**Hand-over after the visit: take-out robot for large moulding machines**

The buyer builds robots and sells them from a catalogue to moulding shops, about 200 a year. These shops still lift heavy parts out by hand. They want a three-servo take-out robot that reaches into the open mould from above, grips the part, carries it sideways and lays it face down on a conveyor.

**Work**
- 15 kg including the gripper, centred up to 125 mm in front of the robot's mounting face.
- Travel: 1300 mm down, at least 1650 mm sideways and 750 mm along the mould's opening direction.
- Speed: at least 1.75 m/s vertically at the part, and 1.4 m/s on the other two.
- Three shifts in a dusty hall at up to 40 °C. Wearing parts must be changeable on the press.

**Fit**
- It bolts to the fixed platen: six M16 threads, in two rows 310 mm apart with three at 55 mm pitch in each.
- No more than 1750 mm above that face, because of the crane.
- It arrives on a wheeled transport stand, through a 2.4 m gate, and goes up on a 500 kg hoist. Stand and robot together must stay within that.
- Single-phase 220 V, 1950 W; air at 0.5 MPa.
- Signals and safety circuits to EUROMAP 67.
- If the power fails, neither arm nor part may drop.

**Money and workshop**
- Cost to make: €11,000 or less.
- The maker is a steel and machine shop. It has one long-bed mill, which is always busy, and €10,000 for all special tooling.

**Design reasoning**

### What 15 kg becomes at full reach

The part hangs from an arm, the arm from a beam that reaches over the mould, and that beam from one that runs sideways. I estimate 31 kg for the carriage, 36 kg for the reaching beam with its head, 32 kg for the arm and up to 20 kg for chains and cables. With the load, 134 kg travels sideways.

At full reach arm and load hang on average 1.34 m ahead of the traverse beam's middle. They give 47 × 9.81 × 1.34 = 618 N·m, and the reaching beam and head bring it to about 900 N·m. That torque sizes the traverse beam.

### An arm that fits under the crane

A single 1300 mm slide must still fill its upper guide block when it is down. That block's top is 730 mm above the platen, so the raised slide would reach 730 + 1300 = 2030 mm. The limit is 1750 mm.

I therefore use two stages of 650 mm. A belt round two pulleys on the first stage is clamped to the head on one run and to the second stage on the other, so the second stage moves twice as far. The raised arm stands 1556 mm above the platen.

The price is force: the drive feels the second stage twice. With 20 kg in the first stage and 12 kg in the second, the vertical belt carries (20 + 2 × 27) × 9.81 = 726 N, say 735 N with cables.

### Reaching over the mould, and drawing back

A fixed arm with a trolley would leave more than a metre of beam over the mould at all times. Instead the whole crosswise beam slides through the carriage, and its tail moves back as the arm withdraws.

It is a 6063 extrusion, 100 × 80 mm with 8 and 9 mm walls. Its nose stands 1069 mm beyond the middle of the front guide blocks. The weight of arm and load bends it by 461 × 1069³ / (3 × 69,000 × 2.6 × 10⁶) = about 1 mm, and their lever ahead of the nose adds 0.3 mm. I accept that, since positions are taught under load. The beam and the two arm stages each need an extrusion die, and that is where the tooling money goes.

### A traverse beam against twist

The beam is 2400 mm of 180 × 160 × 8 mm steel tube. At the far end the crosswise beam is 655 mm beyond the pedestal. Over that length the tube twists by 900,000 × 655 / (80,000 × 33.7 × 10⁶) = 0.0002 rad, or 0.3 mm at the arm. Back to the foot it is 1623 mm, so the whole twist stays under 0.8 mm even if the pedestal's arm adds no stiffness. A 120 × 120 × 6 tube would twist 3.8 times as far.

A cast beam would need a pattern. Welding two flat bars to a plain tube and milling both rail seats afterwards costs one visit to the long mill.

Six size 25 ball blocks carry the carriage on rails 130 mm apart. The crosswise beam lies between the middle and right-hand pairs. If the three blocks on a rail share evenly, each takes 900 / 0.13 / 3 = 2.3 kN.

The pedestal is welded from 8 mm plate on a 14 mm foot with the platen's six holes. With the carriage far out, beam and moving mass tip it with (125 × 0.85 + 134 × 1.8) × 9.81 = 3.4 kN·m. Three bolts 337 mm from the foot's edge share that at 3.4 kN each, and the 900 N·m toward the mould adds about 2 kN to the rearmost.

### Three drives from one belt family

A 25 mm ball screw 2.2 m long whirls near 15.1 × 22 × 10⁷ / 2200² = 690 rpm, which is under 0.5 m/s even at 40 mm lead. Toothed belts have no such limit. All axes use a 30 mm wide 8M belt and a 20-tooth pulley, 160 mm a turn. An open belt is clamped at both ends, and two idlers lead it round the travelling pulley.

| Axis | Servo, reducer | Speed | Rated / peak force | Belt allows |
|---|---|---|---|---|
| Traverse | 750 W, 5:1 | 1.6 m/s | 446 / 1338 N | 1950 N |
| Crosswise | 400 W, 8:1 | 1.6 m/s | 379 / 1137 N | 1950 N |
| Vertical | 1 kW, 10:1 | 1 m/s, 2 m/s at the wrist | 1186 / 2668 N | 3000 N |

The vertical load is 62% of the rated force. Its drive is limited to 2.25 times rated torque, because three times would pull 3558 N on a 3000 N belt. Even so, only 332 N remain for the slack side's tension. That tension, and the 267 N on each of the ten teeth in mesh, have to be worked out and tested. The large reducers are rated for 2400 N across the shaft and the small one for 1200 N. Belt pull and tension together exceed that on the vertical and crosswise axes, so every drive pulley gets an outer bearing in a bridge over the idler pins.

### Turning the part face down

A fourth servo would cost a motor, a reducer and a drive for a movement with only two end positions. A 50 mm air cylinder with a 41 mm crank does it. Holding the part upright needs 15 × 9.81 × 0.151 = 22 N·m. The piston pushes 982 N on a 29 mm lever, 28 N·m. Two small adjustable absorbers set 0 and 90 degrees.

That margin limits upward acceleration to about 2.5 m/s² with the full load at its full distance.

### Ends of travel and loss of power

Each servo axis ends on hydraulic absorbers of 200 J and 15 mm stroke. The traverse is the hardest case: ½ × 134 × 1.6² = 172 J, plus 1338 N × 0.015 m = 20 J of drive push, which leaves only 8 J. The servo's rotor, about 0.6 kg and 40 mm across, brings some 6 J of its own, so 198 of 200 J rest on an estimated mass. The traverse needs a stronger absorber or a lower top speed, and this stop has to be tested.

The vertical servo's brake holds 3.8 × 10 / 0.0255 = 1490 N, twice the load. The flip valve shuts in its middle position. The tool valves have two coils and stay where they are. If the doubling belt fails, a catch block with two absorbers stops the second stage.

### How the pieces are made

At 200 a year, sheet and plate are laser cut, bent and welded. Plates that locate guides and drives are milled from 6061, which keeps the moving mass down. Pins and journals are turned. Rails, blocks, servos, reducers, belts, chains and valves are bought.

### Cables, cabinet and press

The cabinet hangs on the beam's short end, so robot and controls lift as one. Two filtered fans cool it. One chain runs from a tray behind the beam to the carriage, one to the crosswise beam and one to the second stage. The valves ride on the carriage, which keeps the tool tubes short. The press's safety cores go straight to two safety relays, and its process signals pass a relay board.

### Building and servicing

Stand, pedestal and beam come first, then rails, carriage and its drives, crosswise beam, head, arm, wrist, cabinet and covers. The three drive belts are open lengths between screwed clamps. The doubling belt comes off with its two pulleys, behind one cover, once its two clamps are undone.

### Check against the brief

- **Payload:** met at 0.5 MPa, with 22 of 28 N·m at the wrist and upward acceleration limited as above. But the pressure switch stops the cycle only under 0.4 MPa, where 785 N × 0.029 m = 23 N·m leave almost nothing for acceleration. It must be set higher, and the acceleration limit worked out for that setting.
- **Travel:** met; 1300 down, 1850 sideways, 850 crosswise, for 1300, 1650 and 750 asked.
- **Speed:** met by the drives' ratings; 2 m/s at the wrist and 1.6 m/s on the others, against 1.75 and 1.4. At 2.5 m/s² the full load needs 0.8 m of the upward stroke to reach 2 m/s.
- **Height:** met; 1576 of 1750 mm above the platen and 2112 of 2400 mm on the stand, with the upper absorber fully pressed.
- **Mass:** met by estimate, 390 of 500 kg with the stand; to be weighed.
- **Platen holes:** met; two rows 310 mm apart, each of three 17.5 mm holes at 55 mm pitch.
- **Supply:** 220 V and 0.5 MPa met. The 1950 W is to be tested, because the three motors' ratings add up to 2150 W. The cycle's draw has to be worked out, and the controller must keep the axes from full power together.
- **EUROMAP 67:** circuits and plug provided; to be tested on a press.
- **Power failure:** to be tested with a part. Brake and valves hold arm and part at rest, but in full descent the brake stops the wrist harder than the flip's 2.5 m/s², so an upright part may tip. The brake alone slows the first stage by up to (1490 − 735) / (20 + 4 × 27) = 5.9 m/s² and the wrist by 11.8; the arm's clamp named below, which shuts too and must hold at least 735 N, brings the wrist to 2 × 1490 / 128 = 23 m/s² or more. The controller therefore lowers a part only face down, in hand moves too, and a reed switch on the flip's cylinder shows it that position. The part's centre then lies just 17 mm to the side of the axle, and 15 × (9.81 + 23) × 0.017 = 8 N·m pull against the cylinder's 881 N × 0.029 m = 26 N·m. Whether an empty gripper tips on its way into the mould has to be tested. On the way up the weight helps to stop the arm, at 2 × (1490 + 2 × 735) / 128 = 46 m/s² or more; that presses the part against its upright stop, and both stop and grip have to be worked out and tested for it.
- **Three shifts, dust and 40 °C:** to be tested. The guides have wipers, but the traverse rails lie uncovered, and the cabinet's door has no seal. Bellows and a door seal must be added, and the guides' life and the cabinet's heat worked out.
- **Wearing parts changed on the press:** met for the belts by the layout, with the arm propped; to be tested for the guides, once the way they come off is worked out.
- **Tooling and cost:** not costed. Before release both must be added up against €10,000 and €11,000, and so must the long mill's hours, since the three profiles' guide seats are milled too. The air-driven flip, the shared belt and pulley size and the plain-tube beam serve the cost; needing only three simple dies serves the tooling limit.

Weak spots: nothing balances the arm, so a broken vertical belt would let it fall up to 660 mm onto its lower stop. That is 726 × 0.66 = 480 J on a 200 J absorber; whether the catch block's two absorbers, which touch 1 mm later, take enough of it has to be tested. The first stage must carry a spring-closed clamp on the second stage's rail, which shuts whenever the arm stands still or either of its belts breaks, and so holds both stages through whichever belt is left. Its force and the drop before it grips have to be worked out, and it adds mass and a moving supply line to the arm. On the stand the wrist meets the floor after 280 mm of each stage's travel, and full strokes with a load could tip it. Only short moves are allowed there. Only the platen closes an inductive switch in the pedestal's foot, whose face lies 1 mm behind the foot's underside; on the stand it looks into a 24 mm hole in the top plate. While it is open, the controller holds all axes to short, slow strokes, whose length has to be worked out from the stand's tipping.

The arm's clamp, the bellows and the door seal are still missing from the model that follows. I won't release it until they are in, the traverse has its stronger absorber or lower top speed, the strokes on the stand are set, and tooling and cost are added up.

design.py (build123d, millimetres) builds the pieces and their assembly, and ends with product, the parts list, where each made piece names the folder of its shop programs. Its other words: bodies: what moves as one, the first standing still; joins: how the copies of a body hold; joints: a tree, each at 0 in the pose drawn; stops: copies that meet at the end of a range; loops: pins that close a linkage; couples: gears, screws, belts and cables; cables: drawn only; order: each copy with the way it comes from, and how far; show: about six seconds of the product at work; yearly: how many are made in a year; spec: the ratings, loads, sizes and flows of such a product; drives: what moves each axis; tools: tool points with their payload. Part 1 of 5:

FILE: design.py
"""S3A: three-servo take-out robot for injection moulding machines, 15 kg, on its transport stand."""
import math
from collections import defaultdict
from functools import cache
from itertools import product as grid

from build123d import *


# ---------------------------------------------------------------- sizes
TRAVERSE, CROSSWISE, VERTICAL, FLIP = (-30, 1830), (-390, 470), (-5, 655), (0, 90)
LIMIT_LEAD = 3  # a limit switch trips so far ahead of its stop

# Stand
TUBE, TUBE_WALL, TUBE_R, TUBE_Z = 80, 3, 6, 210
LEFT_X, LEFT_Y, RIGHT_X, RIGHT_Y = -110, (-700, 220), 1200, (-360, 150)
POST_X, POST_W, POST_T, POST_H, POST_DROP = 125, 200, 10, 266, 16
POST_TOP_T, PAD = 20, (110, 100, 8)
WHEEL_D, WHEEL_W, CASTER_TRAIL, CASTER_H, CASTER_BOLTS = 125, 45, 38, 162, (44, 37)
CASTERS = [(LEFT_X, -630, 18), (LEFT_X, 160, -10), (RIGHT_X, -275, 27), (RIGHT_X, 95, 35)]  # x, y, swivel; the left pair has brakes

# Pedestal
FOOT, FOOT_Z, PEDESTAL_H, PEDESTAL_W = (364, 200, 14), 536, 302, 170
FOOT_BOLT_X, FOOT_BOLT_Y = 155, 55  # six M16 hold the foot on a press
FOOT_DOWELS, FOOT_VENTS, FOOT_HOLE = [(-175, -28), (175, 28)], [(-40, 0), (40, 0)], 7.8  # pilots for dowels into the platen, and vents of the closed cell
PLATEN_SWITCH_XY, PLATEN_SWITCH_SIZE, PLATEN_SWITCH_ROOM = (-155, 27.5), (8, 50), (24, 1)  # only a press's platen closes this switch; its diameter and length, then diameter and depth of the recess round its face
PEDESTAL_T, PEDESTAL_TOP_T, PEDESTAL_X = 8, 8, (-232, 1150)
RIB_X, BRACE_X, BRACE_H = (-120, 120), (400, 780), 95
DRIVER_HOLE = 45  # in the pedestal's top, over each of the foot's middle bolts

# Traverse beam
BEAM_X, BEAM_W, BEAM_H, BEAM_R = (-352, 2048), 180, 160, 12
BEAM_WALL = 8
BEAM_TOP = FOOT_Z + PEDESTAL_H + BEAM_H
SEAT_W, SEAT_T, SEAT_SHOULDER, END_PLATE_T, END_PLATE_Z = 30, 5, 3, 8, (-186, 44)
RAIL_PITCH, RAIL_END = 60, 20
TRAVERSE_RAIL_X, TRAVERSE_RAIL_L, TRAVERSE_RAIL_Y = -320, 2320, 65
TRAVERSE_JAW_X = (-321, 1983)
CAP_L, CAP_LAP, CAP_SLANT, CAP_GAP = 122, 18, 66, 0.5
TRAY_X, TRAY_L, TRAY_W, TRAY_Z = (-150, 938), 1088, 130, -153
SHEET, SHEET_R, THICK_SHEET, BRACKET_T = 1.5, 1.5, 2, 3

# Guides: rail width, rail height, screw, bore depth; block width, height, length, hole spacing across and along, screw, depth of its thread
RAIL_25, RAIL_20 = (23, 22, 6, 9), (20, 17.5, 5, 8.5)
BLOCK_25, BLOCK_20, BLOCK_20W = (48, 36, 84, 35, 35, 6, 9), (44, 30, 78, 32, 36, 5, 6), (63, 30, 78, 53, 40, 5, 8)
GUIDE_H, GUIDE_GAUGE = BLOCK_20[1], 35
TRAVERSE_GRIP, CROSS_GRIP, HEAD_GRIP = 9.5, 10.5, 14.5  # metal under the heads of the blocks' screws
GREASE_Z, GREASE_L = 29, 20  # a traverse block's M6 grease port, and how far its fitting stands out
LAND, LAND_W = 1.5, 2 * GUIDE_GAUGE - RAIL_20[0]  # a profile's seats are milled so deep, and the land between two rails is their datum

# Belts, HTD 8M-30, with their jaws and pulleys
BELT_W, BELT_PITCH, BELT_BACK, BELT_TOOTH = 30, 8, 2.2, 3.4
PULLEY_TEETH, PULLEY_D, PULLEY_W, PULLEY_FLANGE_D, PULLEY_FLANGE_T = 20, 49.6, 34, 56, 1.5
GAP_MOUTH, GAP_FLOOR, GAP_DEPTH, GAP_TIP_R, GAP_ROOT_R = 6, 5.1, 3.6, 0.8, 2.5  # a tooth gap after ISO 13050 H8M
JAW_L, JAW_TAIL, JAW_W, JAW_T, JAW_SCREW_X, JAW_SCREW_Y = 58, 11, 48, 12, 20, 19
JAW_LIP, JAW_CAP_L, JAW_CAP_T, JACK_Y, JACK_Z, JACK_GAP = 2, 60, 6, 7, 4.5, 4
TENSION = (16, 48, 20.5)  # the same block serves as a switch dog
# The back of a belt bears an idler of 60 with high-flex cord, and of 100 with the stronger cord that carries the arm
IDLER_D, IDLER_W, IDLER_RIM, IDLER_FLANGE_T, IDLER_BORE = {"traverse": 60, "crosswise": 60, "vertical": 100}, 38, 3, 2.5, 28
BELT_TOP = JAW_T + BELT_BACK
IDLER_AT = {axis: (PULLEY_D / 2 + BELT_BACK + d / 2, BELT_TOP + d / 2) for axis, d in IDLER_D.items()}
BEARING_6002, BEARING_6004, BEARING_6901 = (15, 32, 9), (20, 42, 12), (12, 24, 6)
MOUNT_FACE, MOUNT_T, MOUNT_TOP, PIN_RECESS, SHIM_T = -21, 16, 166, 4, 2
MOUNT_BACK = MOUNT_FACE - MOUNT_T
BRIDGE_Z, BRIDGE_RIM, BRIDGE_BOSS, BRIDGE_LIP, JOURNAL_COLLAR = (21, 35), 14, 28, 1.5, 26  # a bridge on both idler pins carries the pulley's outer bearing
# Reducers: flange, pilot, half the hole spacing, screw, shaft, shaft length, key, end screw, length, motor flange, motor pilot, half the motor hole spacing, motor shaft, pulley height
GEAR_80 = dict(flange=90, pilot=80, holes=35.4, screw=6, shaft=20, reach=40, key=6, end=6, length=100, motor=80, spigot=70, lugs=31.8, axle=19, height=120)
GEAR_60 = dict(flange=64, pilot=50, holes=24.7, screw=5, shaft=14, reach=35, key=5, end=5, length=90, motor=60, spigot=50, lugs=24.7, axle=14, height=82)
MOTOR_L = {"traverse": 125, "crosswise": 100, "vertical": 180}
RATIO = {"traverse": 5, "crosswise": 8, "vertical": 10}

# Stops: each axis ends on hydraulic safety absorbers M20 x 1.5, which take its whole energy at full speed
ABSORBER_D, ABSORBER_PITCH, ABSORBER_THREAD, ABSORBER_IN, ABSORBER_COLLAR, ABSORBER_STROKE = 20, 1.5, 30, 60, 6, 15
ABSORBER_OUT = ABSORBER_COLLAR + ABSORBER_STROKE
BAR_L, BAR_W, TRAVERSE_BAR_H = 240, 2 * GUIDE_GAUGE - BLOCK_20[0], 40  # a bar holds two absorbers, and is the datum of the guide blocks beside it
BAR_REACH = BAR_L / 2 + ABSORBER_OUT
TRAVERSE_BAR_XY, CROSS_BAR_Y, HEAD_BAR_Z = (-38, 104), 16, 1104
BUFFER = (20, 20, 6)  # diameter, height, stud
STOP_POST, POST_SPIGOT, POST_SHIFT = (28, 25, 32), 12, 11  # diameters at its foot and top, height
STOP, STOP_GRIP, TRAVERSE_STOP_L, TRAVERSE_STOP_Z, TRAVERSE_STOP_T = (38, 22, 25), 15, 70, (-64, 24), 20
TRAVERSE_STOP_RELIEF = 4  # room for the rear blocks, which pass a stop that stands on the tube's raw side
TAIL_STOP, TAIL_GRIP = (70, 24, 50), 40
CATCH_GAUGE, CATCH_STOP_Z, CATCH_TRAVEL = 22, 1255, VERTICAL[1] + 1  # the second stage's own stop, should its belt fail
CATCH_SEAT_L = 55
LIMIT_SWITCH, LIMIT_GAP, LIMIT_DOG, ZONE_CAM = (12, 50), 2, (40, 8, 22), (900, 14, 20)

# Carriage
CARRIAGE_X, CARRIAGE_W, CARRIAGE_T = (-274, 160), 260, 16
CARRIAGE_TOP = BEAM_TOP + SEAT_T + BLOCK_25[1] + CARRIAGE_T
TRAVERSE_BLOCK_X, CROSS_BLOCK_Y = (-228, -100, 110), 90  # the middle pair stands just left of the crosswise blocks, which would cover its screws
TRAVERSE_DRIVE_X, MOUNT_TONGUE, MOUNT_SHOULDER = -162, (68, 29), (93, 18)
CARRIAGE_NOTCH, LEAD_HOLE = (25, 30), (48, 0, 13.5)  # depth and width for the stop post; place and diameter for the switches' leads
CROSS_DRIVE_Y, LEG_X, LEG_Y, LEG_T = -27, (-40, 52), (81, 131.5), 16
COVER_X, COVER_Y, COVER_Z = (57, 163), (-135, 133), (4, 120)
GAUGE_X, GAUGE_Z = (82, 133), 89
COLUMN_X, COLUMN_Y, COLUMN_W, COLUMN_D, COLUMN_T, COLUMN_H = 105, 97, 70, 60, 3, 282
COLUMN_FOOT, COLUMN_KNEE, COLUMN_TOP = (106, 66, 6), (135, 160), (-134, -72)
BOX_W, BOX_L, BOX_H, BOX_SKIRT, BOX_R, BOX_X, BOX_Y = 198, 264, 105, 22, 25, -42, 64
COLUMN_HOLE, COLUMN_WINDOW, BOX_WINDOW = 36, (36, 125, 10), (50, 50, 5)  # cable ways: diameter, or width, height and corner

# Crosswise beam and head
CROSS_X, CROSS_W, CROSS_H, CROSS_L, CROSS_WALL = -20, 100, 80, 1400, (8, 9)
CROSS_Z = CARRIAGE_TOP + GUIDE_H
CROSS_RAIL_Y, CROSS_RAIL_L, CROSS_JAW_Y, CROSS_BELT_Z = -680, 1300, (-546, 614), 31
ARM_X, HEAD_Y, HEAD_T, HEAD_Z, HEAD_H, HEAD_X = 8, -714, 20, 1112, 308, (-120, 77)
HEAD_BLOCK_Z = 115
VERTICAL_DRIVE_Z, MOUNT_W, MOUNT_FOOT = 1134, 184, (40, 71)
BELT_ARM_Z, BELT_ARM_H, BELT_ARM_T, BELT_ARM_ROOT = 1050, 64, 16, (-90, -14)
DRIVE_COVER_X, DRIVE_COVER_Z, DRIVE_COVER_Y = (-243, -114), (991, 1266), -819.5
HEAD_TRAY_Z, HEAD_TRAY_X, HEAD_TRAY_DEPTH = (1124, 1266), 168, 44

# Arm
STAGE_1, STAGE_1_WALL, STAGE_1_Z, STAGE_PLATE_T = (100, 60, 1154), 8, 920, 12
STAGE_1_RAIL_L, STAGE_1_JAW_Z, STAGE_2_BLOCK_Z = 1120, (50, 1090), (40, 276)
STAGE_2, STAGE_2_Z, STAGE_2_RAIL_Z, STAGE_2_RAIL_L, STAGE_CAP_T = (70, 40, 1115), 883, 1, 1060, 4
BLOCK_PAD_W, BLOCK_POCKET = 84, (76, 90, 10)  # the second stage's blocks sit in milled pockets: width, length, corner
DOUBLING_X, DOUBLING_Y, DOUBLING_Z = -60, -843, 45
PULLEY_BRACKET_W = 44
ARM_COVER_X, ARM_COVER_Y, ARM_COVER_DEPTH = (-112, -43), -870, 56
ANCHOR_Z, GUARD_Z = 1792, 1805  # the anchor lies a whole number of belt teeth from the head's jaw
GUARD_OUT, GUARD_ARM, GUARD_X, GUARD_TOP, GUARD_SIDE = 62, 35, (96, 173), 193, 42

# Wrist: a 50 x 60 cylinder pulls a 41 crank through 90 degrees, which take 58 of its stroke
PIVOT_Y, PIVOT_Z, WRIST_TOP, ADAPTER = -878, 636, 207, (92, 74, 20)
CYLINDER, CYLINDER_Y, CYLINDER_Z, BORE, ROD_D, CHEEK_T = 62, 30, 95, 50, 16, 8
CRANK_R, LINK_L, LINK_T, LINK_PIN, LINK_BUSH, BOSS_R = 41, 40, 10, 8, 10, 16
STROKE, STROKE_SPARE, FLIP_FACE, FLIP_EAR_W = 60, 1, 12, 26  # the stops meet the flip block's back, FLIP_FACE from the pivot
FLIP_LUG, FLIP_LUG_AXIS, FLIP_STOP_L, FLIP_STOP_GAP, FLIP_LEVERS = (16, 30, 26), 9, 50, 4, (22, 39)
SPANNER_ROOM = (12, 32, 3)  # in each cheek, at its absorber's lock nut: half width, length and depth
CRANK = CRANK_R * math.sqrt(0.5)
ROD_PIN_Z = -CRANK + math.sqrt(LINK_L**2 - (CYLINDER_Y - CRANK) ** 2)
TOOL_W, TOOL_Z, TOOL_T, CLEVIS = 72, (-63, 30), 8, (24, 20, 34)
TOOL_FLUTES, TOOL_FLUTE = [(x, -47) for x in (-21.5, -6, 6, 21.5)], (24, 4.5, 1.5)  # their middles; length, width and depth
COUPLER_X, COUPLER_Y, COUPLER_Z = (58, 78, 98), (14, 42), 146
TUBE_PITCH, BUNDLE_TOP, BUNDLE_LEAN, BUNDLE_L = 6.5, (52, 286), 16, 78  # the six tool lines run to the couplers in a tied bundle, from this x and z

# Cabinet
CABINET_W, CABINET_D, CABINET_H, CABINET_R, CABINET_Y, CABINET_Z = 400, 300, 500, 30, -100, 947
CABINET_SIDE_T, DOOR_H, DOOR_D, DOOR_GAP, HINGE_Z, LOCK = 4, 420, 22, 1.5, 150, (-130, -9)
PANEL, PANEL_Z, PANEL_STANDOFF = (340, 350, 4), 25, 10
FAN, FAN_T, FAN_HOLES, FAN_Y, FAN_Z = 120, 25, 52.5, 10, (-110, 110)
RESISTOR_BODY, RESISTOR_L, RESISTOR_HOLES = (135, 30, 60), 165, 150  # an upright aluminium-clad resistor of 200 W: its body, its length over the lugs and their holes
PENDANT, HOLDER = (160, 46, 240), (130, 52, 120, 40)  # the holder's width and depth, and the heights of its back and lip

# Cable chains: height, link pitch, pivot, length and thickness of an end bracket; then width, bend radius, first run, second run
CHAIN_H, CHAIN_PITCH, CHAIN_PIN, CHAIN_END, CHAIN_SHOE = 36, 25, 8, 40, 5
TRAVERSE_CHAIN, CROSS_CHAIN, VERTICAL_CHAIN = (76, 87, 965, 85), (56, 87.5, 370, 695), (56, 107, 100, 800)
TRAVERSE_LOOP, CROSS_LOOP_Y, VERTICAL_LOOP = (1130, 177), 500, (132, 1927)

# Threads: pitch, clearance hole, socket head, counterbore, key
PITCH = {3: 0.5, 4: 0.7, 5: 0.8, 6: 1, 8: 1.25, 10: 1.5, 12: 1.75, 16: 2, 20: 2.5}
CLEAR = {3: 3.4, 4: 4.5, 5: 5.5, 6: 6.6, 8: 9, 10: 11, 12: 13.5, 16: 17.5}
HEAD_D = {3: 5.5, 4: 7, 5: 8.5, 6: 10, 8: 13, 10: 16, 12: 18, 16: 24}
CBORE = {3: 6.5, 4: 8, 5: 9.5, 6: 11, 8: 14, 10: 18}
KEY = {3: 2.5, 4: 3, 5: 4, 6: 5, 8: 6, 10: 8, 12: 10, 16: 14}
CLINCH = {4: (5.4, 7.9, 2), 5: (6.4, 8.7, 2)}  # hole, body, height
STANDOFF = {3: 4.2, 6: 8.7}
LEAD = 0.5  # lead-in chamfer of seats and pins
DOWEL, PRESS, LIGHT_PRESS, SLIP = 5, -0.03, -0.02, 0.02  # a dowel; what holes are under for pins; for dowels, bushes and outer rings (N7); and over for a slip fit

# ---------------------------------------------------------------- features
UP, DOWN, FRONT, BACK, LEFT, RIGHT = Rot(0, 0, 0), Rot(180, 0, 0), Rot(90, 0, 0), Rot(-90, 0, 0), Rot(0, -90, 0), Rot(0, 90, 0)
CUT, BASE, TOP = Mode.SUBTRACT, (Align.CENTER, Align.CENTER, Align.MIN), (Align.CENTER, Align.CENTER, Align.MAX)


def pm(v, about=0):
    return about - v, about + v


def seats(way, x, y, z):
    """Places whose z axis looks along way, at every combination of the given x, y and z."""
    return [Pos(*p) * way for p in grid(*(v if isinstance(v, (tuple, list)) else [v] for v in (x, y, z)))]


def on(frames, places):
    return [f * p for f in (frames if isinstance(frames, list) else [frames]) for p in places]


def into(frame, places):
    return on(frame.inverse(), places)


def deeper(places, depth):
    return [p * Pos(0, 0, -depth) for p in places]


def behind(places, depth):
    """The same axes at that depth, looking the other way."""
    return [p * DOWN for p in deeper(places, depth)]


def frame(origin, x_dir, z_dir):
    return Plane(origin, x_dir, z_dir).location


def block(x, y, z, mode=Mode.ADD):
    with Locations((sum(x) / 2, sum(y) / 2, sum(z) / 2)):
        Box(*(abs(b - a) for a, b in (x, y, z)), mode=mode)


def rod(d, z0, z1, mode=Mode.ADD):
    with Locations((0, 0, (z0 + z1) / 2)):
        Cylinder(d / 2, abs(z1 - z0), mode=mode)


def rounded(*corners):
    """A polygon; a corner's third number is its radius."""
    points = [(*c[:2], 0) for c in corners]
    turn = sum(a[0] * b[1] - a[1] * b[0] for a, b in zip(points, points[1:] + points[:1]))
    face = Face(Wire.make_polygon(points if turn > 0 else points[::-1]))
    for c in corners:
        if len(c) > 2 and c[2]:
            face = face.fillet_2d(c[2], [face.vertices().sort_by_distance((*c[:2], 0))[0]])
    return face


def panel(x, y, r=0):
    return rounded((x[0], y[0], r), (x[1], y[0], r), (x[1], y[1], r), (x[0], y[1], r))


def strip(t, *path):
    """The section of a bent sheet: path is one face, the metal lies on its left, and a corner's third number is the inside radius."""
    points = [Vector(*p[:2]) for p in path]
    ways = [(b - a).normalized() for a, b in zip(points, points[1:])]
    near, far = [], []
    for k, p in enumerate(points):
        a, b = ways[max(k - 1, 0)], ways[min(k, len(ways) - 1)]
        q = p + Vector(-a.Y - b.Y, a.X + b.X) * (t / (1 + a.dot(b)))
        r, left = path[k][2] if len(path[k]) > 2 else 0, a.cross(b).Z > 0
        near.append((p.X, p.Y, r and r + t * left))
        far.append((q.X, q.Y, r and r + t * (not left)))
    return rounded(*near, *far[::-1])


def pull(face, plane, span, mode=Mode.ADD):
    """Extrudes a section that is drawn on a plane from span[0] to span[1] along the plane's normal."""
    extrude(plane.offset(span[0]) * face, span[1] - span[0], dir=plane.z_dir, mode=mode)


def turned(*profile, mode=Mode.ADD):
    """Revolves corners (diameter, z) about the z axis, at the current locations."""
    add(Solid.revolve(Plane.XZ * rounded(*((c[0] / 2, *c[1:]) for c in profile)), 360, Axis.Z), mode=mode)


def holes(places, d, depth, grip=0):
    with Locations(*deeper(places, grip)):
        Cylinder(d / 2, depth, align=TOP, mode=CUT)


def counterbores(places, m, grip, above=40):
    holes(places, CLEAR[m], grip)
    holes(places, CBORE[m], above, -above)


def countersinks(places, m, grip):
    with Locations(*places):
        turned((0, 0), (2.24 * m, 0), (CLEAR[m], (CLEAR[m] - 2.24 * m) / 2), (CLEAR[m], -grip), (0, -grip), mode=CUT)


def blind(places, d, depth, core, more, grip=0):
    """A tapped or reamed hole, with the drilled hole and its point beyond."""
    with Locations(*deeper(places, grip)):
        turned((0, 0), (d, 0), (d, -depth), (core, -depth), (core, -depth - more), (0, -depth - more - 0.3 * core), mode=CUT)


def tapped(places, m, depth, grip=0):
    blind(places, m, depth, round(m - PITCH[m] + 0.001, 1), 3 * PITCH[m], grip)


def dowel_holes(places, d, depth, grip=0):
    blind(places, d, depth, round(d - 0.2, 1), 0.5, grip)


def seat_bores(places, d, depth):
    with Locations(*places):
        turned((0, 0), (d + 2 * LEAD, 0), (d, -LEAD), (d, -depth), (0, -depth), mode=CUT)


def slots(plane, spots, length, width, angle, depth):
    with BuildSketch(plane) as s:
        with Locations(*spots):
            SlotOverall(length, width, rotation=angle)
    extrude(s.sketch, -depth, dir=plane.z_dir, mode=CUT)


def plate(face, t):
    pull(face, Plane.XY, (0, t))


def side(y):
    """The plane that looks toward the viewer at y; its coordinates are x and z."""
    return Plane.XZ.offset(-y)


def end(x):
    """The plane that looks to the right at x; its coordinates are y and z."""
    return Plane.YZ.offset(x)


def rail_holes(length):
    return [RAIL_END + k * RAIL_PITCH for k in range((length - 2 * RAIL_END) // RAIL_PITCH + 1)]


def rail_seats(rail, length):
    return seats(UP, rail_holes(length), 0, rail[1] - rail[3])


def block_seats(size, grip):
    return seats(UP, pm(size[4] / 2), pm(size[3] / 2), size[1] + grip)


def chain_end(size, run, face, shoe=0):
    """The end of a chain's first (1) or second (-1) run, on its outer (1) or inner (-1) face; z looks away from the chain."""
    return Pos(CHAIN_END / 2 - size[2 if run > 0 else 3], run * (size[1] + face * (CHAIN_H / 2 + shoe)), 0) * (BACK if run * face > 0 else FRONT)


def chain_seats(size, ears=False):
    """An end bracket's screws: under the chain, or in ears beside it."""
    return seats(DOWN, 0, pm(size[0] / 2 + 9), 0.2 - CHAIN_SHOE) if ears else seats(UP, 0, pm(size[0] / 2 - 11), 0)


# ---------------------------------------------------------------- where the pieces stand
TUBE_TOP, BEAM_BOTTOM = TUBE_Z + TUBE / 2, BEAM_TOP - BEAM_H
PADS = [Pos(x, y, CASTER_H) for x, y, _ in CASTERS]
FORKS = [pad * Rot(0, 0, c[2]) for pad, c in zip(PADS, CASTERS)]
WHEELS = on(FORKS, [Pos(0, -CASTER_TRAIL, WHEEL_D / 2 - CASTER_H) * RIGHT])
POST_TOP, PEDESTAL, BEAM = Pos(0, 0, FOOT_Z - POST_TOP_T), Pos(0, 0, FOOT_Z), Pos(0, 0, BEAM_TOP)
PEDESTAL_TOP, PEDESTAL_IN = Pos(0, 0, BEAM_BOTTOM - PEDESTAL_TOP_T), PEDESTAL_W / 2 - PEDESTAL_T
PEDESTAL_SIDES = [Pos(0, y, FOOT_Z + FOOT[2]) * FRONT for y in (-PEDESTAL_IN, PEDESTAL_W / 2)]
RIB_H = PEDESTAL_H - FOOT[2] - PEDESTAL_TOP_T
PLATEN_SWITCH = Pos(*PLATEN_SWITCH_XY, FOOT_Z + PLATEN_SWITCH_ROOM[1]) * DOWN
END_PLATE, END_CAP, TRAYS = Pos(BEAM_X[0], 0, BEAM_TOP), Pos(BEAM_X[1], 0, BEAM_TOP - BEAM_H / 2), seats(UP, TRAY_X, BEAM_W / 2, BEAM_TOP + TRAY_Z)
TRAVERSE_RAILS = seats(UP, TRAVERSE_RAIL_X, pm(TRAVERSE_RAIL_Y), BEAM_TOP + SEAT_T)
RAIL_SEATS = [TRAVERSE_RAILS[0], TRAVERSE_RAILS[1] * Pos(TRAVERSE_RAIL_L, 0, 0) * Rot(0, 0, 180)]  # both shoulders lie inward
TRAVERSE_BLOCKS = seats(UP, TRAVERSE_BLOCK_X, pm(TRAVERSE_RAIL_Y), BEAM_TOP + SEAT_T)
GREASE_PORT = Pos(BLOCK_25[2] / 2, 0, GREASE_Z) * RIGHT
GREASE_FITTINGS = on(TRAVERSE_BLOCKS[-2:], [GREASE_PORT])
CARRIAGE, COLUMN = Pos(0, 0, CARRIAGE_TOP), Pos(COLUMN_X, COLUMN_Y, CARRIAGE_TOP + COLUMN_FOOT[2])
BOX = Pos(BOX_X, BOX_Y, CARRIAGE_TOP + COLUMN_FOOT[2] + COLUMN_H + THICK_SHEET)
BEACON, COLUMN_MOUTH = BOX * Pos(0, 0, BOX_H), Pos(COLUMN_X + sum(COLUMN_TOP) / 2, COLUMN_Y, BOX.position.Z)
COLUMN_FRONT, COLUMN_BACK = on(COLUMN, seats(FRONT, 0, (COLUMN_T - COLUMN_D / 2, COLUMN_D / 2), 0))
COLUMN_HOLES, COLUMN_INLET = on(COLUMN_FRONT, seats(UP, 8, (145, 45), COLUMN_T)), COLUMN_BACK * Pos(0, 77.5, 0) * DOWN
CROSS_FRONT, CROSS_SIDE = HEAD_Y + HEAD_T, CROSS_X + CROSS_W / 2
CROSS, HEAD = Pos(CROSS_X, CROSS_FRONT, CROSS_Z), Pos(ARM_X, HEAD_Y, HEAD_Z)
CROSS_RAILS = [frame((x, CROSS_RAIL_Y, CROSS_Z), (0, 1, 0), (0, 0, -1)) for x in pm(GUIDE_GAUGE, CROSS_X)]
CROSS_BLOCKS = [frame((x, y, CROSS_Z), (0, 1, 0), (0, 0, -1)) for x in pm(GUIDE_GAUGE, CROSS_X) for y in pm(CROSS_BLOCK_Y)]
STAGE_1_BACK = HEAD_Y - GUIDE_H
STAGE_1_Y, STAGE_1_FRONT, STAGE_1_LEFT = STAGE_1_BACK - STAGE_1[1] / 2, STAGE_1_BACK - STAGE_1[1], ARM_X - STAGE_1[0] / 2
STAGE_2_BACK = STAGE_1_FRONT - GUIDE_H
STAGE_2_Y, STAGE_2_FRONT = STAGE_2_BACK - STAGE_2[1] / 2, STAGE_2_BACK - STAGE_2[1]
STAGE_1_TOP, STAGE_2_TOP = STAGE_1_Z + STAGE_1[2], STAGE_2_Z + STAGE_2[2]
UPPER, LOWER, WRIST = Pos(ARM_X, STAGE_1_Y, STAGE_1_Z), Pos(ARM_X, STAGE_2_Y, STAGE_2_Z), Pos(ARM_X, PIVOT_Y, PIVOT_Z)
STAGE_PLATES = seats(UP, ARM_X, STAGE_1_Y, (STAGE_1_Z - STAGE_PLATE_T, STAGE_1_TOP))


def upright(x, y, z, way=1):
    """On the back (1) or front (-1) of an upright member, with x pointing up."""
    return frame((x, y, z), (0, 0, 1), (0, way, 0))


STAGE_1_RAILS = [upright(x, STAGE_1_BACK, STAGE_1_Z + (STAGE_1[2] - STAGE_1_RAIL_L) / 2) for x in pm(GUIDE_GAUGE, ARM_X)]
HEAD_BLOCKS = [upright(x, STAGE_1_BACK, z) for x in pm(GUIDE_GAUGE, ARM_X) for z in pm(HEAD_BLOCK_Z, HEAD_Z)]
STAGE_2_RAIL = upright(ARM_X, STAGE_2_BACK, STAGE_2_Z + STAGE_2_RAIL_Z)
STAGE_2_BLOCKS = [upright(ARM_X, STAGE_2_BACK, STAGE_1_Z + z) for z in STAGE_2_BLOCK_Z]
GUARD, STAGE_CAP = Pos(ARM_X, STAGE_2_FRONT, GUARD_Z), Pos(ARM_X, STAGE_2_Y, STAGE_2_TOP)
ADAPTERS = seats(UP, ARM_X, PIVOT_Y + CYLINDER_Y, (STAGE_2_Z - ADAPTER[2], STAGE_2_Z - 2 * ADAPTER[2]))
CABINET = Pos(BEAM_X[0] - END_PLATE_T - CABINET_W / 2, CABINET_Y, CABINET_Z)
BACK_PANEL = CABINET * Pos(0, CABINET_D / 2 - PANEL_STANDOFF - PANEL[2], PANEL_Z) * FRONT  # its face is z = 0

# Belt drives: x runs along the belt, y leaves the member that carries the belt, z looks away from the motor
DRIVE = {"traverse": frame((TRAVERSE_DRIVE_X, 0, BEAM_TOP), (1, 0, 0), (0, -1, 0)),
         "crosswise": frame((CROSS_SIDE, CROSS_DRIVE_Y, CROSS_Z + CROSS_BELT_Z), (0, 1, 0), (0, 0, -1)),
         "vertical": frame((STAGE_1_LEFT, STAGE_1_Y, VERTICAL_DRIVE_Z), (0, 0, 1), (0, -1, 0))}
GEAR = {"traverse": GEAR_80, "crosswise": GEAR_60, "vertical": GEAR_80}
IDLERS = {axis: seats(UP, pm(x), y, 0) for axis, (x, y) in IDLER_AT.items()}
PULLEY_FACE = PULLEY_W / 2 + PULLEY_FLANGE_T
DOUBLING = seats(FRONT, DOUBLING_X, DOUBLING_Y, (STAGE_1_Z + DOUBLING_Z, STAGE_1_TOP - DOUBLING_Z))
PULLEY_BRACKETS = [DOUBLING[0], DOUBLING[1] * Rot(0, 0, 180)]
BRACKET_SHIM = Pos(0, -DOUBLING_Z, MOUNT_FACE - MOUNT_T / 2) * BACK
DOUBLING_R = PULLEY_D / 2 + BELT_BACK
# Jaws: the tail points along x, the teeth along z
TRAVERSE_JAWS = [frame((x, 0, BEAM_TOP), (way, 0, 0), (0, 0, 1)) for x, way in zip(TRAVERSE_JAW_X, (-1, 1))]
CROSS_JAWS = [frame((CROSS_SIDE, y, CROSS_Z + CROSS_BELT_Z), (0, way, 0), (1, 0, 0)) for y, way in zip(CROSS_JAW_Y, (-1, 1))]
VERTICAL_JAWS = [frame((STAGE_1_LEFT, STAGE_1_Y, STAGE_1_Z + z), (0, 0, way), (-1, 0, 0)) for z, way in zip(STAGE_1_JAW_Z, (-1, 1))]
DOUBLING_JAWS = [frame((DOUBLING_X + way * (PULLEY_D / 2 - JAW_T), DOUBLING_Y, z), (0, 0, 1), (way, 0, 0)) for z, way in ((BELT_ARM_Z, -1), (ANCHOR_Z, 1))]
ANCHOR, BELT_ARM = DOUBLING_JAWS[1] * Pos(0, 0, BELT_TOP), Pos(DOUBLING_X - DOUBLING_R, HEAD_Y, BELT_ARM_Z)
TENSION_BLOCKS = on([TRAVERSE_JAWS[1], CROSS_JAWS[1]], [Pos(JAW_L / 2 + JAW_TAIL + JACK_GAP + TENSION[0] / 2, 0, 0)])
# Absorber bars: x runs along the travel, z leaves the plate
TRAVERSE_BAR = frame((*TRAVERSE_BAR_XY, CARRIAGE_TOP - CARRIAGE_T), (1, 0, 0), (0, 0, -1))
CROSS_BAR, HEAD_BAR = frame((CROSS_X, CROSS_BAR_Y, CARRIAGE_TOP), (0, 1, 0), (0, 0, 1)), upright(ARM_X, HEAD_Y, HEAD_BAR_Z, -1)


def both_ends(travel, middle, reach):
    """Where two stops or dogs lie on the other member, so that they are met at the ends of a travel."""
    return [middle + v + way * reach for v, way in zip(travel, (-1, 1))]


TRAVERSE_STOPS = seats(UP, both_ends(TRAVERSE, TRAVERSE_BAR_XY[0], BAR_REACH + TRAVERSE_STOP_L / 2), BEAM_W / 2, BEAM_TOP)
CROSS_STOP, TAIL = (frame((CROSS_X, y, CROSS_Z - LAND), (0, 1, 0), (0, 0, -1)) * Pos(x, 0, 0) for y, x in zip(both_ends(CROSSWISE, CROSS_BAR_Y, BAR_REACH), (-STOP[0] / 2, 0)))
TAIL_BUFFER, POST_SEAT = Pos(0, 0, TAIL_STOP[2] - 12) * LEFT, Pos(POST_SHIFT, 0, JAW_CAP_T)
VERTICAL_STOPS = [upright(ARM_X, STAGE_1_BACK + LAND, z) for z in both_ends(VERTICAL, HEAD_BAR_Z, BAR_REACH + STOP[0] / 2)]
CATCH_STOPS = [upright(x, STAGE_1_FRONT - LAND, CATCH_STOP_Z, -1) for x in pm(CATCH_GAUGE, ARM_X)]
CATCH = upright(ARM_X, STAGE_2_BACK, CATCH_STOP_Z + STOP[0] + CATCH_TRAVEL + ABSORBER_OUT)
CATCH_ABSORBERS = seats(LEFT, -STOP[0] / 2, pm(CATCH_GAUGE), BAR_W / 2)
# Each traverse switch has a track of its own: the mould zone's cam lies behind the belt, the two limit dogs in front of it
ZONE_XY, LIMIT_XY = (20, 31), (70, -31)
ZONE = Pos(ZONE_XY[0] + TRAVERSE[0], ZONE_XY[1], BEAM_TOP)
TRAVERSE_DOGS = seats(Rot(0, 0, 90), both_ends(TRAVERSE, LIMIT_XY[0], TENSION[1] / 2 - LIMIT_LEAD), LIMIT_XY[1], BEAM_TOP)
ARM_DOG = upright(ARM_X, STAGE_1_FRONT - LAND, STAGE_2_TOP + 12 + TENSION[1] / 2, -1) * Rot(0, 0, 90)
# The other two limit switches are screwed through their plates; z looks at the side of a dog
CROSS_DOG_Z, ARM_DOG_Y, DOG_REACH = CROSS_Z + 12, STAGE_1_BACK - 5, LIMIT_DOG[0] / 2 - LIMIT_LEAD
CROSS_LIMIT, HEAD_LIMIT = Pos(-88, -110, CROSS_DOG_Z - LIMIT_DOG[1] / 2 - LIMIT_GAP), Pos(-52, ARM_DOG_Y + LIMIT_DOG[1] / 2 + LIMIT_GAP, 1125) * FRONT
CROSS_LIMIT_SEAT, HEAD_LIMIT_SEAT = deeper([CROSS_LIMIT], CROSS_LIMIT.position.Z - CARRIAGE_TOP), deeper([HEAD_LIMIT], HEAD_Y - HEAD_LIMIT.position.Y)
CROSS_DOGS = [frame((CROSS_X - CROSS_W / 2, y, CROSS_DOG_Z), (0, 1, 0), (-1, 0, 0)) for y in both_ends(CROSSWISE, CROSS_LIMIT.position.Y, DOG_REACH)]
VERTICAL_DOGS = [frame((STAGE_1_LEFT, ARM_DOG_Y, z), (0, 0, 1), (-1, 0, 0)) for z in both_ends(VERTICAL, HEAD_LIMIT.position.Z, DOG_REACH)]
# Chains: the loop's centre is the origin, the runs go along -x
CHAINS = {"traverse": frame((*TRAVERSE_LOOP, CARRIAGE_TOP - CHAIN_H / 2 - TRAVERSE_CHAIN[1]), (1, 0, 0), (0, -1, 0)),
          "crosswise": frame((CROSS_X, CROSS_LOOP_Y, CROSS_Z + CROSS_H + CHAIN_SHOE + CHAIN_H / 2 + CROSS_CHAIN[1]), (0, 1, 0), (1, 0, 0)),
          "vertical": frame((VERTICAL_LOOP[0], STAGE_2_FRONT - GUARD_OUT + THICK_SHEET + CHAIN_SHOE + CHAIN_H / 2 + VERTICAL_CHAIN[1], VERTICAL_LOOP[1]), (0, 0, 1), (1, 0, 0))}
TRAVERSE_CHAIN_ENDS = on(CHAINS["traverse"], [chain_end(TRAVERSE_CHAIN, 1, 1, CHAIN_SHOE), chain_end(TRAVERSE_CHAIN, -1, 1)])
CROSS_CHAIN_ENDS = on(CHAINS["crosswise"], [chain_end(CROSS_CHAIN, 1, -1), chain_end(CROSS_CHAIN, -1, 1, CHAIN_SHOE)])
VERTICAL_CHAIN_ENDS = on(CHAINS["vertical"], [chain_end(VERTICAL_CHAIN, run, 1, CHAIN_SHOE) * Rot(0, 0, 90 - 90 * run) for run in (1, -1)])
CHAIN_BRACKET = Pos(TRAVERSE_LOOP[0] - TRAVERSE_CHAIN[2], CARRIAGE_W / 2, CARRIAGE_TOP)
HEAD_TRAY, FLAG = Pos(ARM_X + HEAD_X[1], HEAD_Y, HEAD_TRAY_Z[0]), Pos(CROSS_SIDE, -325, CROSS_Z + CROSS_H)
HEAD_TRAY_Y = CHAINS["vertical"].position.Y + VERTICAL_CHAIN[1] + CHAIN_H / 2 + CHAIN_SHOE - HEAD_Y
DRIVE_COVER, ARM_COVER = Pos(DRIVE_COVER_X[0], DRIVE_COVER_Y, DRIVE_COVER_Z[1]), Pos(ARM_COVER_X[0], ARM_COVER_Y, STAGE_1_Z - STAGE_PLATE_T)
COVER = Pos(COVER_X[1], 0, CARRIAGE_TOP)
# Proximity switches: the head points along x and passes 2.5 from its dog or flag; the first two sense through their top
SWITCHES = [frame((x - 8, y, CARRIAGE_TOP - CARRIAGE_T), (1, 0, 0), (0, 0, -1)) for x, y in (ZONE_XY, LIMIT_XY)] + [
    DRIVE["crosswise"] * frame((-64, 21.5, MOUNT_BACK), (0, -1, 0), (0, 0, -1)), STAGE_CAP * Pos(0, 10 - LAND, STAGE_CAP_T) * Rot(0, 0, 90)]
CAP_BUSH = STAGE_CAP * Pos(-17, -3, STAGE_CAP_T)  # the switch's lead goes in here
GAUGES = seats(FRONT, GAUGE_X, COVER_Y[0], CARRIAGE_TOP + GAUGE_Z)
REGULATOR = Pos(-40, PEDESTAL_W / 2, 740) * BACK
MANIFOLD, IO_BOARD = BOX * Pos(-48, -62, 0), BOX * Pos(48, -62, 8) * Rot(0, 0, 90)
EJECTORS = on(BOX, seats(UP, (-78, -52), 62, 0))
IO_BOARD_SIZE, RELAY_BOARD_SIZE, BOARD_T = (120, 80), (100, 80), 1.6
AMPLIFIERS = on(BACK_PANEL, seats(UP, (-125, -65, -5), 85, 0))
CONTROLLER, DIN_RAIL, MAINS_FILTER, RESISTOR = on(BACK_PANEL, [Pos(95, 85, 0), Pos(-41, -70, 0), Pos(-100, -152, 0), Pos(40, -152, 0)])
RELAY_BOARD = BACK_PANEL * Pos(127, -68, 10 - PANEL[2]) * Rot(0, 0, 90)
# On the DIN rail: width, height, depth
RAIL_GEAR = {"Breaker": (36, 84, 72), "Contactor": (27, 78, 86), "Safety relay": (22.5, 100, 114), "Power supply": (55, 90, 100), "Terminal block": (42, 60, 48)}
RAIL_ROW = ["Breaker", "Contactor", "Contactor", "Safety relay", "Safety relay", "Power supply", "Terminal block"]
RAIL_GEAR_W = sum(RAIL_GEAR[name][0] for name in RAIL_ROW)
DIN_RAIL_L = RAIL_GEAR_W + 20
RAIL_PLACES = [DIN_RAIL * Pos(sum(RAIL_GEAR[n][0] for n in RAIL_ROW[:k]) + RAIL_GEAR[name][0] / 2 - RAIL_GEAR_W / 2, 0, 0) for k, name in enumerate(RAIL_ROW)]
END_CLAMPS = on(DIN_RAIL, seats(UP, pm(RAIL_GEAR_W / 2 + 5), 0, 0))
FANS = on(CABINET, seats(RIGHT, SHEET - CABINET_W / 2, FAN_Y, FAN_Z))
HINGES = on(CABINET, seats(RIGHT, CABINET_W / 2, DOOR_D + DOOR_GAP / 2 - CABINET_D / 2, pm(HINGE_Z)))
DOOR_LOCK = CABINET * Pos(LOCK[0], -CABINET_D / 2, LOCK[1]) * FRONT
GROMMET, GLAND, SOCKET = on(CABINET, seats(RIGHT, CABINET_W / 2, -73, (-141, -186, -222)))
HARNESS_GLAND = CABINET * Pos(160, CABINET_D / 2, -190) * BACK
EARTH_STUD = CABINET * Pos(-150, CABINET_D / 2, -205) * BACK
PENDANT_SOCKET, PENDANT_HOLDER = CABINET * Pos(20, CABINET_D / 2, -205) * BACK, CABINET * Pos(-80, CABINET_D / 2, -60)
PRESS_PLUG, PRESS_HOOD = Pos(LEFT_X, 165, TUBE_TOP), (82, 56, 76)
DOOR_STUD = CABINET * Pos(CABINET_W / 2, 13 - CABINET_D / 2, -60) * RIGHT
SWITCH_BOX = Pos(LEFT_X - 25, -335, TUBE_TOP)

# ---------------------------------------------------------------- screw patterns: each place is the face under a head
CASTER_SEATS = seats(DOWN, pm(CASTER_BOLTS[0]), pm(CASTER_BOLTS[1]), -4)
SLEEVE_H = 35
FOOT_SEATS = seats(UP, pm(FOOT_BOLT_X), 0, FOOT_Z + FOOT[2] + SLEEVE_H)
POST_SEATS = seats(DOWN, pm(65), pm(55), FOOT_Z - POST_TOP_T)
BEAM_SEATS = seats(DOWN, (-205, 215, 340, 560, 720, 930, 1090, 1125), pm(50), BEAM_BOTTOM - PEDESTAL_TOP_T)
CABINET_SEATS = seats(LEFT, BEAM_X[0] - END_PLATE_T - CABINET_SIDE_T, (-65, 15), (BEAM_BOTTOM - 14, BEAM_TOP + 28))
END_CAP_SEATS = [s for way, z in ((UP, 1), (DOWN, -1)) for s in on(END_CAP, seats(way, -CAP_LAP / 2, pm(42), z * (BEAM_H / 2 + SHEET)))]
TRAY_SEATS = seats(BACK, (75, TRAY_L / 2, TRAY_L - 75), SHEET, 45)
REGULATOR_SEATS = on(REGULATOR, seats(UP, (-34, 66), 0, 3))
TRAVERSE_RAIL_SEATS = on(TRAVERSE_RAILS, rail_seats(RAIL_25, TRAVERSE_RAIL_L))
CROSS_RAIL_SEATS = on(CROSS_RAILS, rail_seats(RAIL_20, CROSS_RAIL_L))
STAGE_1_RAIL_SEATS, STAGE_2_RAIL_SEATS = on(STAGE_1_RAILS, rail_seats(RAIL_20, STAGE_1_RAIL_L)), on(STAGE_2_RAIL, rail_seats(RAIL_20, STAGE_2_RAIL_L))
TRAVERSE_BLOCK_SEATS, CROSS_BLOCK_SEATS = on(TRAVERSE_BLOCKS, block_seats(BLOCK_25, TRAVERSE_GRIP)), on(CROSS_BLOCKS, block_seats(BLOCK_20, CROSS_GRIP))
HEAD_BLOCK_SEATS, STAGE_2_BLOCK_SEATS = on(HEAD_BLOCKS, block_seats(BLOCK_20, HEAD_GRIP)), on(STAGE_2_BLOCKS, behind(block_seats(BLOCK_20W, 0), 8))
JAW_SEATS = seats(UP, (-JAW_SCREW_X, 0, JAW_SCREW_X), pm(JAW_SCREW_Y), BELT_TOP + JAW_CAP_T)
JAW_GRIP, JAW_BACK_SEATS = BELT_TOP + JAW_CAP_T, behind(JAW_SEATS, BELT_TOP + JAW_CAP_T)
JAW_JACKS = seats(RIGHT, JAW_L / 2 + JAW_TAIL, pm(JACK_Y), JACK_Z)
TENSION_SEATS, STOP_SEATS, TAIL_SEATS = seats(UP, 0, pm(15), 12), seats(UP, pm(9), 0, STOP_GRIP), seats(UP, (23, 42), 0, TAIL_GRIP)
TRAVERSE_STOP_SEATS = seats(BACK, pm(23), TRAVERSE_STOP_T, (-24, -52))
BAR_SCREWS, BAR_SINK, BAR_DOWELS = seats(UP, pm(15), 0, 0), 9, seats(DOWN, pm(48), 0, 0)
DOG_SEATS, ZONE_SEATS = seats(UP, pm(12), 0, LIMIT_DOG[2]), seats(UP, (30, ZONE_CAM[0] / 2, ZONE_CAM[0] - 30), 0, ZONE_CAM[2])
JACK_SEATS = {axis: deeper(on(at, JAW_JACKS), -reach) for axis, at, reach in (
    ("traverse", TRAVERSE_JAWS[1], JACK_GAP + TENSION[0]), ("crosswise", CROSS_JAWS[1], JACK_GAP + TENSION[0]),
    ("vertical", VERTICAL_JAWS[1], STAGE_1[2] + STAGE_PLATE_T - STAGE_1_JAW_Z[1] - JAW_L / 2 - JAW_TAIL))}
SWITCH_SEATS = seats(UP, -8, pm(5.5), 14)
# A pin stops short of its recess's floor, so that its screw clamps inner rings and spacers to the mount
PIN_D, PIN_FOOT, PIN_HEAD = BEARING_6002[0] - 0.01, MOUNT_FACE - PIN_RECESS + 0.5, (20, 4)
PIN_SEAT = Pos(0, 0, IDLER_W / 2 + PIN_HEAD[1])
BRIDGE_SEAT, JOURNAL_TOP, JOURNAL_D = Pos(0, 0, BRIDGE_Z[1]), BRIDGE_Z[0] + BEARING_6004[2], BEARING_6004[0] + 0.01
SHOULDER_Y = CARRIAGE_TOP - BEAM_TOP
SHOULDER_SEATS = seats(BACK, pm(MOUNT_SHOULDER[0] - 9), SHOULDER_Y + MOUNT_SHOULDER[1], MOUNT_FACE - MOUNT_T / 2)
LEG_H = CROSS_Z + CROSS_BELT_Z - MOUNT_FACE - CARRIAGE_TOP
LEGS = seats(UP, LEG_X, sum(LEG_Y) / 2, MOUNT_FACE)
LEG_SEATS = seats(DOWN, 0, pm(13, -5), -MOUNT_T)
COVER_SEATS = seats(RIGHT, COVER_X[1], [CROSS_DRIVE_Y + x for x in LEG_X], CARRIAGE_TOP + 13)
MOUNT_DEPTH = HEAD_Y - STAGE_1_Y + MOUNT_FACE
MOUNT_SEATS = seats(UP, (-50, 0, 50), 54, MOUNT_FACE - 9)

MOUNT_DOWELS = seats(DOWN, pm(80), 47, MOUNT_FACE - MOUNT_DEPTH)
COLUMN_SEATS = on(COLUMN, seats(UP, pm(COLUMN_FOOT[0] / 2 - 8), pm(20), 0))
HOOD_SEATS = [s for way, x in ((LEFT, -1), (RIGHT, 1)) for s in on(BOX, seats(way, x * BOX_W / 2, pm(120), -13))]
BEACON_SEATS = on(BEACON, seats(DOWN, pm(20), 0, -SHEET))
MANIFOLD_SEATS, EJECTOR_SEATS = on(MANIFOLD, seats(UP, pm(28), pm(54), 10)), on(EJECTORS, seats(UP, 0, pm(38), 6))
CHAIN_BRACKET_SEATS = on(CHAIN_BRACKET, seats(BACK, (-52, -24), BRACKET_T, -CARRIAGE_T / 2 - 2))
NOSE_SEATS = on(CROSS, seats(FRONT, pm(CROSS_W / 2 - 6), -13, pm(CROSS_H / 2 - 6, CROSS_H / 2)))
NOSE_DOWELS = on(CROSS, seats(FRONT, (-15,), 0, CROSS_WALL[1] / 2) + seats(FRONT, (15,), 0, CROSS_H - CROSS_WALL[1] / 2))
BELT_ARM_SEATS = on(BELT_ARM, seats(BACK, -BELT_ARM_T / 2, HEAD_T, pm(26, sum(BELT_ARM_ROOT) / 2)))
HEAD_JAW_SEATS = on(DOUBLING_JAWS[0], deeper(JAW_SEATS, JAW_CAP_T - BELT_ARM_T))
HEAD_TRAY_SEATS = on(HEAD_TRAY, seats(FRONT, -11, -THICK_SHEET, (10, 71, 132)))
FLAG_SEATS = on(FLAG, seats(RIGHT, THICK_SHEET, pm(12), -20))
DRIVE_COVER_SEATS = seats(FRONT, -121, DRIVE_COVER_Y, (1163, 1037))
SPACER_L = STAGE_1_Y - BRIDGE_Z[1] - DRIVE_COVER_Y - SHEET
STAGE_1_CORNERS = (pm(STAGE_1[0] / 2 - 6), pm(STAGE_1[1] / 2 - 6))
STAGE_PLATE_SEATS = on(UPPER, seats(DOWN, *STAGE_1_CORNERS, -STAGE_PLATE_T) + seats(UP, *STAGE_1_CORNERS, STAGE_1[2] + STAGE_PLATE_T))
BRACKET_SEATS = seats(FRONT, pm(14), -DOUBLING_Z - STAGE_PLATE_T, MOUNT_FACE - MOUNT_T / 2)
ARM_COVER_SEATS = seats(FRONT, pm(20, sum(ARM_COVER_X) / 2), ARM_COVER_Y, (STAGE_1_Z - STAGE_PLATE_T / 2, STAGE_1_TOP + STAGE_PLATE_T / 2))
STAGE_2_CORNERS = (pm(STAGE_2[0] / 2 - 6), pm(STAGE_2[1] / 2 - 6))
STAGE_CAP_SEATS, STAGE_FOOT_SEATS = on(STAGE_CAP, seats(UP, *STAGE_2_CORNERS, STAGE_CAP_T)), on(LOWER, seats(DOWN, *STAGE_2_CORNERS, -13))
ANCHOR_SEATS = seats(LEFT, DOUBLING_X + DOUBLING_R, STAGE_2_Y, pm(JAW_SCREW_X / 2, ANCHOR_Z))
GUARD_SEATS = on(GUARD, seats(FRONT, pm(28), -THICK_SHEET, pm(GUARD_ARM + 13)))
ADAPTER_SEATS, ADAPTER_DOWELS = seats(UP, pm(40.5), pm(29), ADAPTER[2]), seats(DOWN, pm(40), 0, 0)
CYLINDER_SEATS = on(WRIST, seats(UP, pm(24), pm(24, CYLINDER_Y), WRIST_TOP + 13))
CHEEK_X = CYLINDER / 2 + CHEEK_T
CHEEK_SEATS = [on(WRIST, seats(way, x, pm(22, CYLINDER_Y), (120, 180))) for way, x in ((LEFT, -CHEEK_X), (RIGHT, CHEEK_X))]
PORTS = on(WRIST, seats(LEFT, -CYLINDER / 2, CYLINDER_Y, (192, 104)))
COUPLER_BRACKET = WRIST * Pos(CHEEK_X, 0, COUPLER_Z)
COUPLER_BRACKET_SEATS = on(COUPLER_BRACKET, seats(RIGHT, BRACKET_T, pm(10, sum(COUPLER_Y) / 2), 20))
COUPLERS = [place for y in COUPLER_Y for place in on(WRIST, seats(DOWN, COUPLER_X, y, COUPLER_Z))]  # two for vacuum, two for grippers, two sockets for switches
BUNDLE = WRIST * Pos(BUNDLE_TOP[0], STAGE_2_Y - PIVOT_Y, BUNDLE_TOP[1]) * Rot(0, -BUNDLE_LEAN, 0)
CABLE_TIES = [BUNDLE * Pos(0, 0, -BUNDLE_L * part) for part in (0.2, 0.5, 0.85)]
TOOL_SEATS = on(WRIST, seats(FRONT, pm(14), -BOSS_R - THICK_SHEET - 2.5, (-45, 16)))
CRANK_PIN, ROD_PIN = WRIST * Pos(0, CRANK, -CRANK) * RIGHT, WRIST * Pos(0, CYLINDER_Y, ROD_PIN_Z) * RIGHT
LINK = frame(CRANK_PIN.position, ROD_PIN.position - CRANK_PIN.position, (1, 0, 0))
# Flip stops, for the upright plate on the left cheek and for the level one on the right: the tip is the origin, and z leaves the flip block
FLIP_STOP_X = CYLINDER / 2 - FLIP_LUG[0] / 2
FLIP_STOPS = on(WRIST, [frame((-FLIP_STOP_X, FLIP_FACE, FLIP_LEVERS[0]), (-1, 0, 0), (0, 1, 0)), frame((FLIP_STOP_X, FLIP_LEVERS[1], FLIP_FACE), (-1, 0, 0), (0, 0, 1))])
LUG_SCREW_Y, LUG_SCREW_Z = 14, pm(7, FLIP_STOP_GAP + FLIP_LUG[2] / 2)
FLIP_LUG_SEATS = [on(at, seats(way, x, LUG_SCREW_Y, LUG_SCREW_Z)) for at, way, x in zip(FLIP_STOPS, (RIGHT, LEFT), pm(-FLIP_LUG[0] / 2 - CHEEK_T))]
PANEL_SEATS = on(BACK_PANEL, seats(UP, pm(PANEL[0] / 2 - 8), (-PANEL[1] / 2 + 45, PANEL[1] / 2 - 8), 0))
AMPLIFIER_SEATS, CONTROLLER_SEATS = on(AMPLIFIERS, seats(UP, 0, pm(80), 4)), on(CONTROLLER, seats(UP, pm(40), pm(80), 4))
FILTER_SEATS, RESISTOR_SEATS = seats(UP, pm(46), 0, 2), seats(UP, pm(RESISTOR_HOLES / 2), 0, 2)
DIN_RAIL_SEATS, LUG_SEATS = on(DIN_RAIL, seats(UP, pm(85), 0, 1)), on(MAINS_FILTER, FILTER_SEATS) + on(RESISTOR, RESISTOR_SEATS)
FAN_SEATS = seats(DOWN, pm(FAN_HOLES), pm(FAN_HOLES), -SHEET - 6)
HINGE_SEATS = [seats(UP, pm(15), y, 5) for y in (-11, 13)]
LOCK_SEATS, LOCK_AXIS = seats(DOWN, 0, pm(38), -SHEET), 18
TRAVERSE_CHAIN_SEATS, VERTICAL_CHAIN_SEATS = ([on(at, chain_seats(size)) for at in ends] for ends, size in ((TRAVERSE_CHAIN_ENDS, TRAVERSE_CHAIN), (VERTICAL_CHAIN_ENDS, VERTICAL_CHAIN)))
CROSS_CHAIN_SEATS = [on(at, chain_seats(CROSS_CHAIN, ears)) for at, ears in zip(CROSS_CHAIN_ENDS, (False, True))]


def board_seats(size):
    return seats(UP, pm(size[0] / 2 - 5), pm(size[1] / 2 - 5), BOARD_T)


def reducer_seats(g):
    return seats(UP, pm(g["holes"]), pm(g["holes"], g["height"]), MOUNT_FACE - 7)


def bar_seats(height):
    return deeper(BAR_SCREWS, BAR_SINK - height)


def bar_absorbers(height):
    return [Pos(x, 0, height - BAR_W / 2) * way for x, way in zip(pm(BAR_L / 2), (LEFT, RIGHT))]


def motor_seats(g):
    return seats(DOWN, pm(g["lugs"]), pm(g["lugs"]), -8)


# ---------------------------------------------------------------- stand
def square_tube(length):
    with BuildPart() as p:
        with BuildSketch(Plane.YZ):
            RectangleRounded(TUBE, TUBE, TUBE_R)
            RectangleRounded(TUBE - 2 * TUBE_WALL, TUBE - 2 * TUBE_WALL, TUBE_R - TUBE_WALL, mode=CUT)
        extrude(amount=length)
    return p.part


@cache
def make_long_outrigger():
    return square_tube(LEFT_Y[1] - LEFT_Y[0])


@cache
def make_short_outrigger():
    return square_tube(RIGHT_Y[1] - RIGHT_Y[0])


@cache
def make_spine():
    with BuildPart() as p:
        add(square_tube(RIGHT_X - LEFT_X - TUBE))
        holes(seats(DOWN, 600, 0, -TUBE / 2), 6.6, TUBE_WALL)  # vent
    return p.part


@cache
def make_caster_pad():
    with BuildPart() as p:
        plate(panel(pm(PAD[0] / 2), pm(PAD[1] / 2), 8), PAD[2])
        holes(CASTER_SEATS, 8, PAD[2], 4)
    return p.part


@cache
def make_post_flange():
    with BuildPart() as p:
        plate(panel(pm(POST_W / 2), (0, POST_H), 1), POST_T)
    return p.part


@cache
def make_post_saddle():
    w, gap = POST_W / 2, TUBE / 2 + 0.3
    with BuildPart() as p:
        plate(rounded((-w, POST_H), (-w, POST_DROP), (2 * POST_DROP - w, -POST_DROP), (-gap, -POST_DROP), (-gap, 0), (gap, 0), (gap, -POST_DROP),
                      (w - 2 * POST_DROP, -POST_DROP), (w, POST_DROP), (w, POST_H)), POST_T)
    return p.part


@cache
def make_post_web():
    with BuildPart() as p:
        plate(panel(pm(POST_X - POST_T / 2), (0, POST_H)), POST_T)
    return p.part


@cache
def make_post_top():
    with BuildPart() as p:
        plate(panel(pm(FOOT[0] / 2), pm(FOOT[1] / 2), 4), POST_TOP_T)
        holes(into(POST_TOP, POST_SEATS), CLEAR[12], POST_TOP_T)
        holes(into(POST_TOP, FOOT_SEATS), 16, POST_TOP_T, FOOT[2] + SLEEVE_H)
        holes([Pos(*PLATEN_SWITCH_XY, POST_TOP_T)], PLATEN_SWITCH_ROOM[0], POST_TOP_T)  # leaves the platen switch open on the stand
    return p.part


# ---------------------------------------------------------------- pedestal and traverse beam
@cache
def make_pedestal_foot():
    with BuildPart() as p:
        plate(panel(pm(FOOT[0] / 2), pm(FOOT[1] / 2), 4), FOOT[2])
        holes(seats(UP, pm(FOOT_BOLT_X), (-FOOT_BOLT_Y, 0, FOOT_BOLT_Y), FOOT[2]), CLEAR[16], FOOT[2])
        holes(into(PEDESTAL, POST_SEATS), 12, FOOT[2], POST_TOP_T)
        holes([Pos(x, y, FOOT[2]) for x, y in FOOT_DOWELS + FOOT_VENTS], FOOT_HOLE, FOOT[2])
        holes(into(PEDESTAL, [PLATEN_SWITCH]), PLATEN_SWITCH_SIZE[0], FOOT[2])
        holes(into(PEDESTAL, [PLATEN_SWITCH]), *PLATEN_SWITCH_ROOM, -PLATEN_SWITCH_ROOM[1])
    return p.part
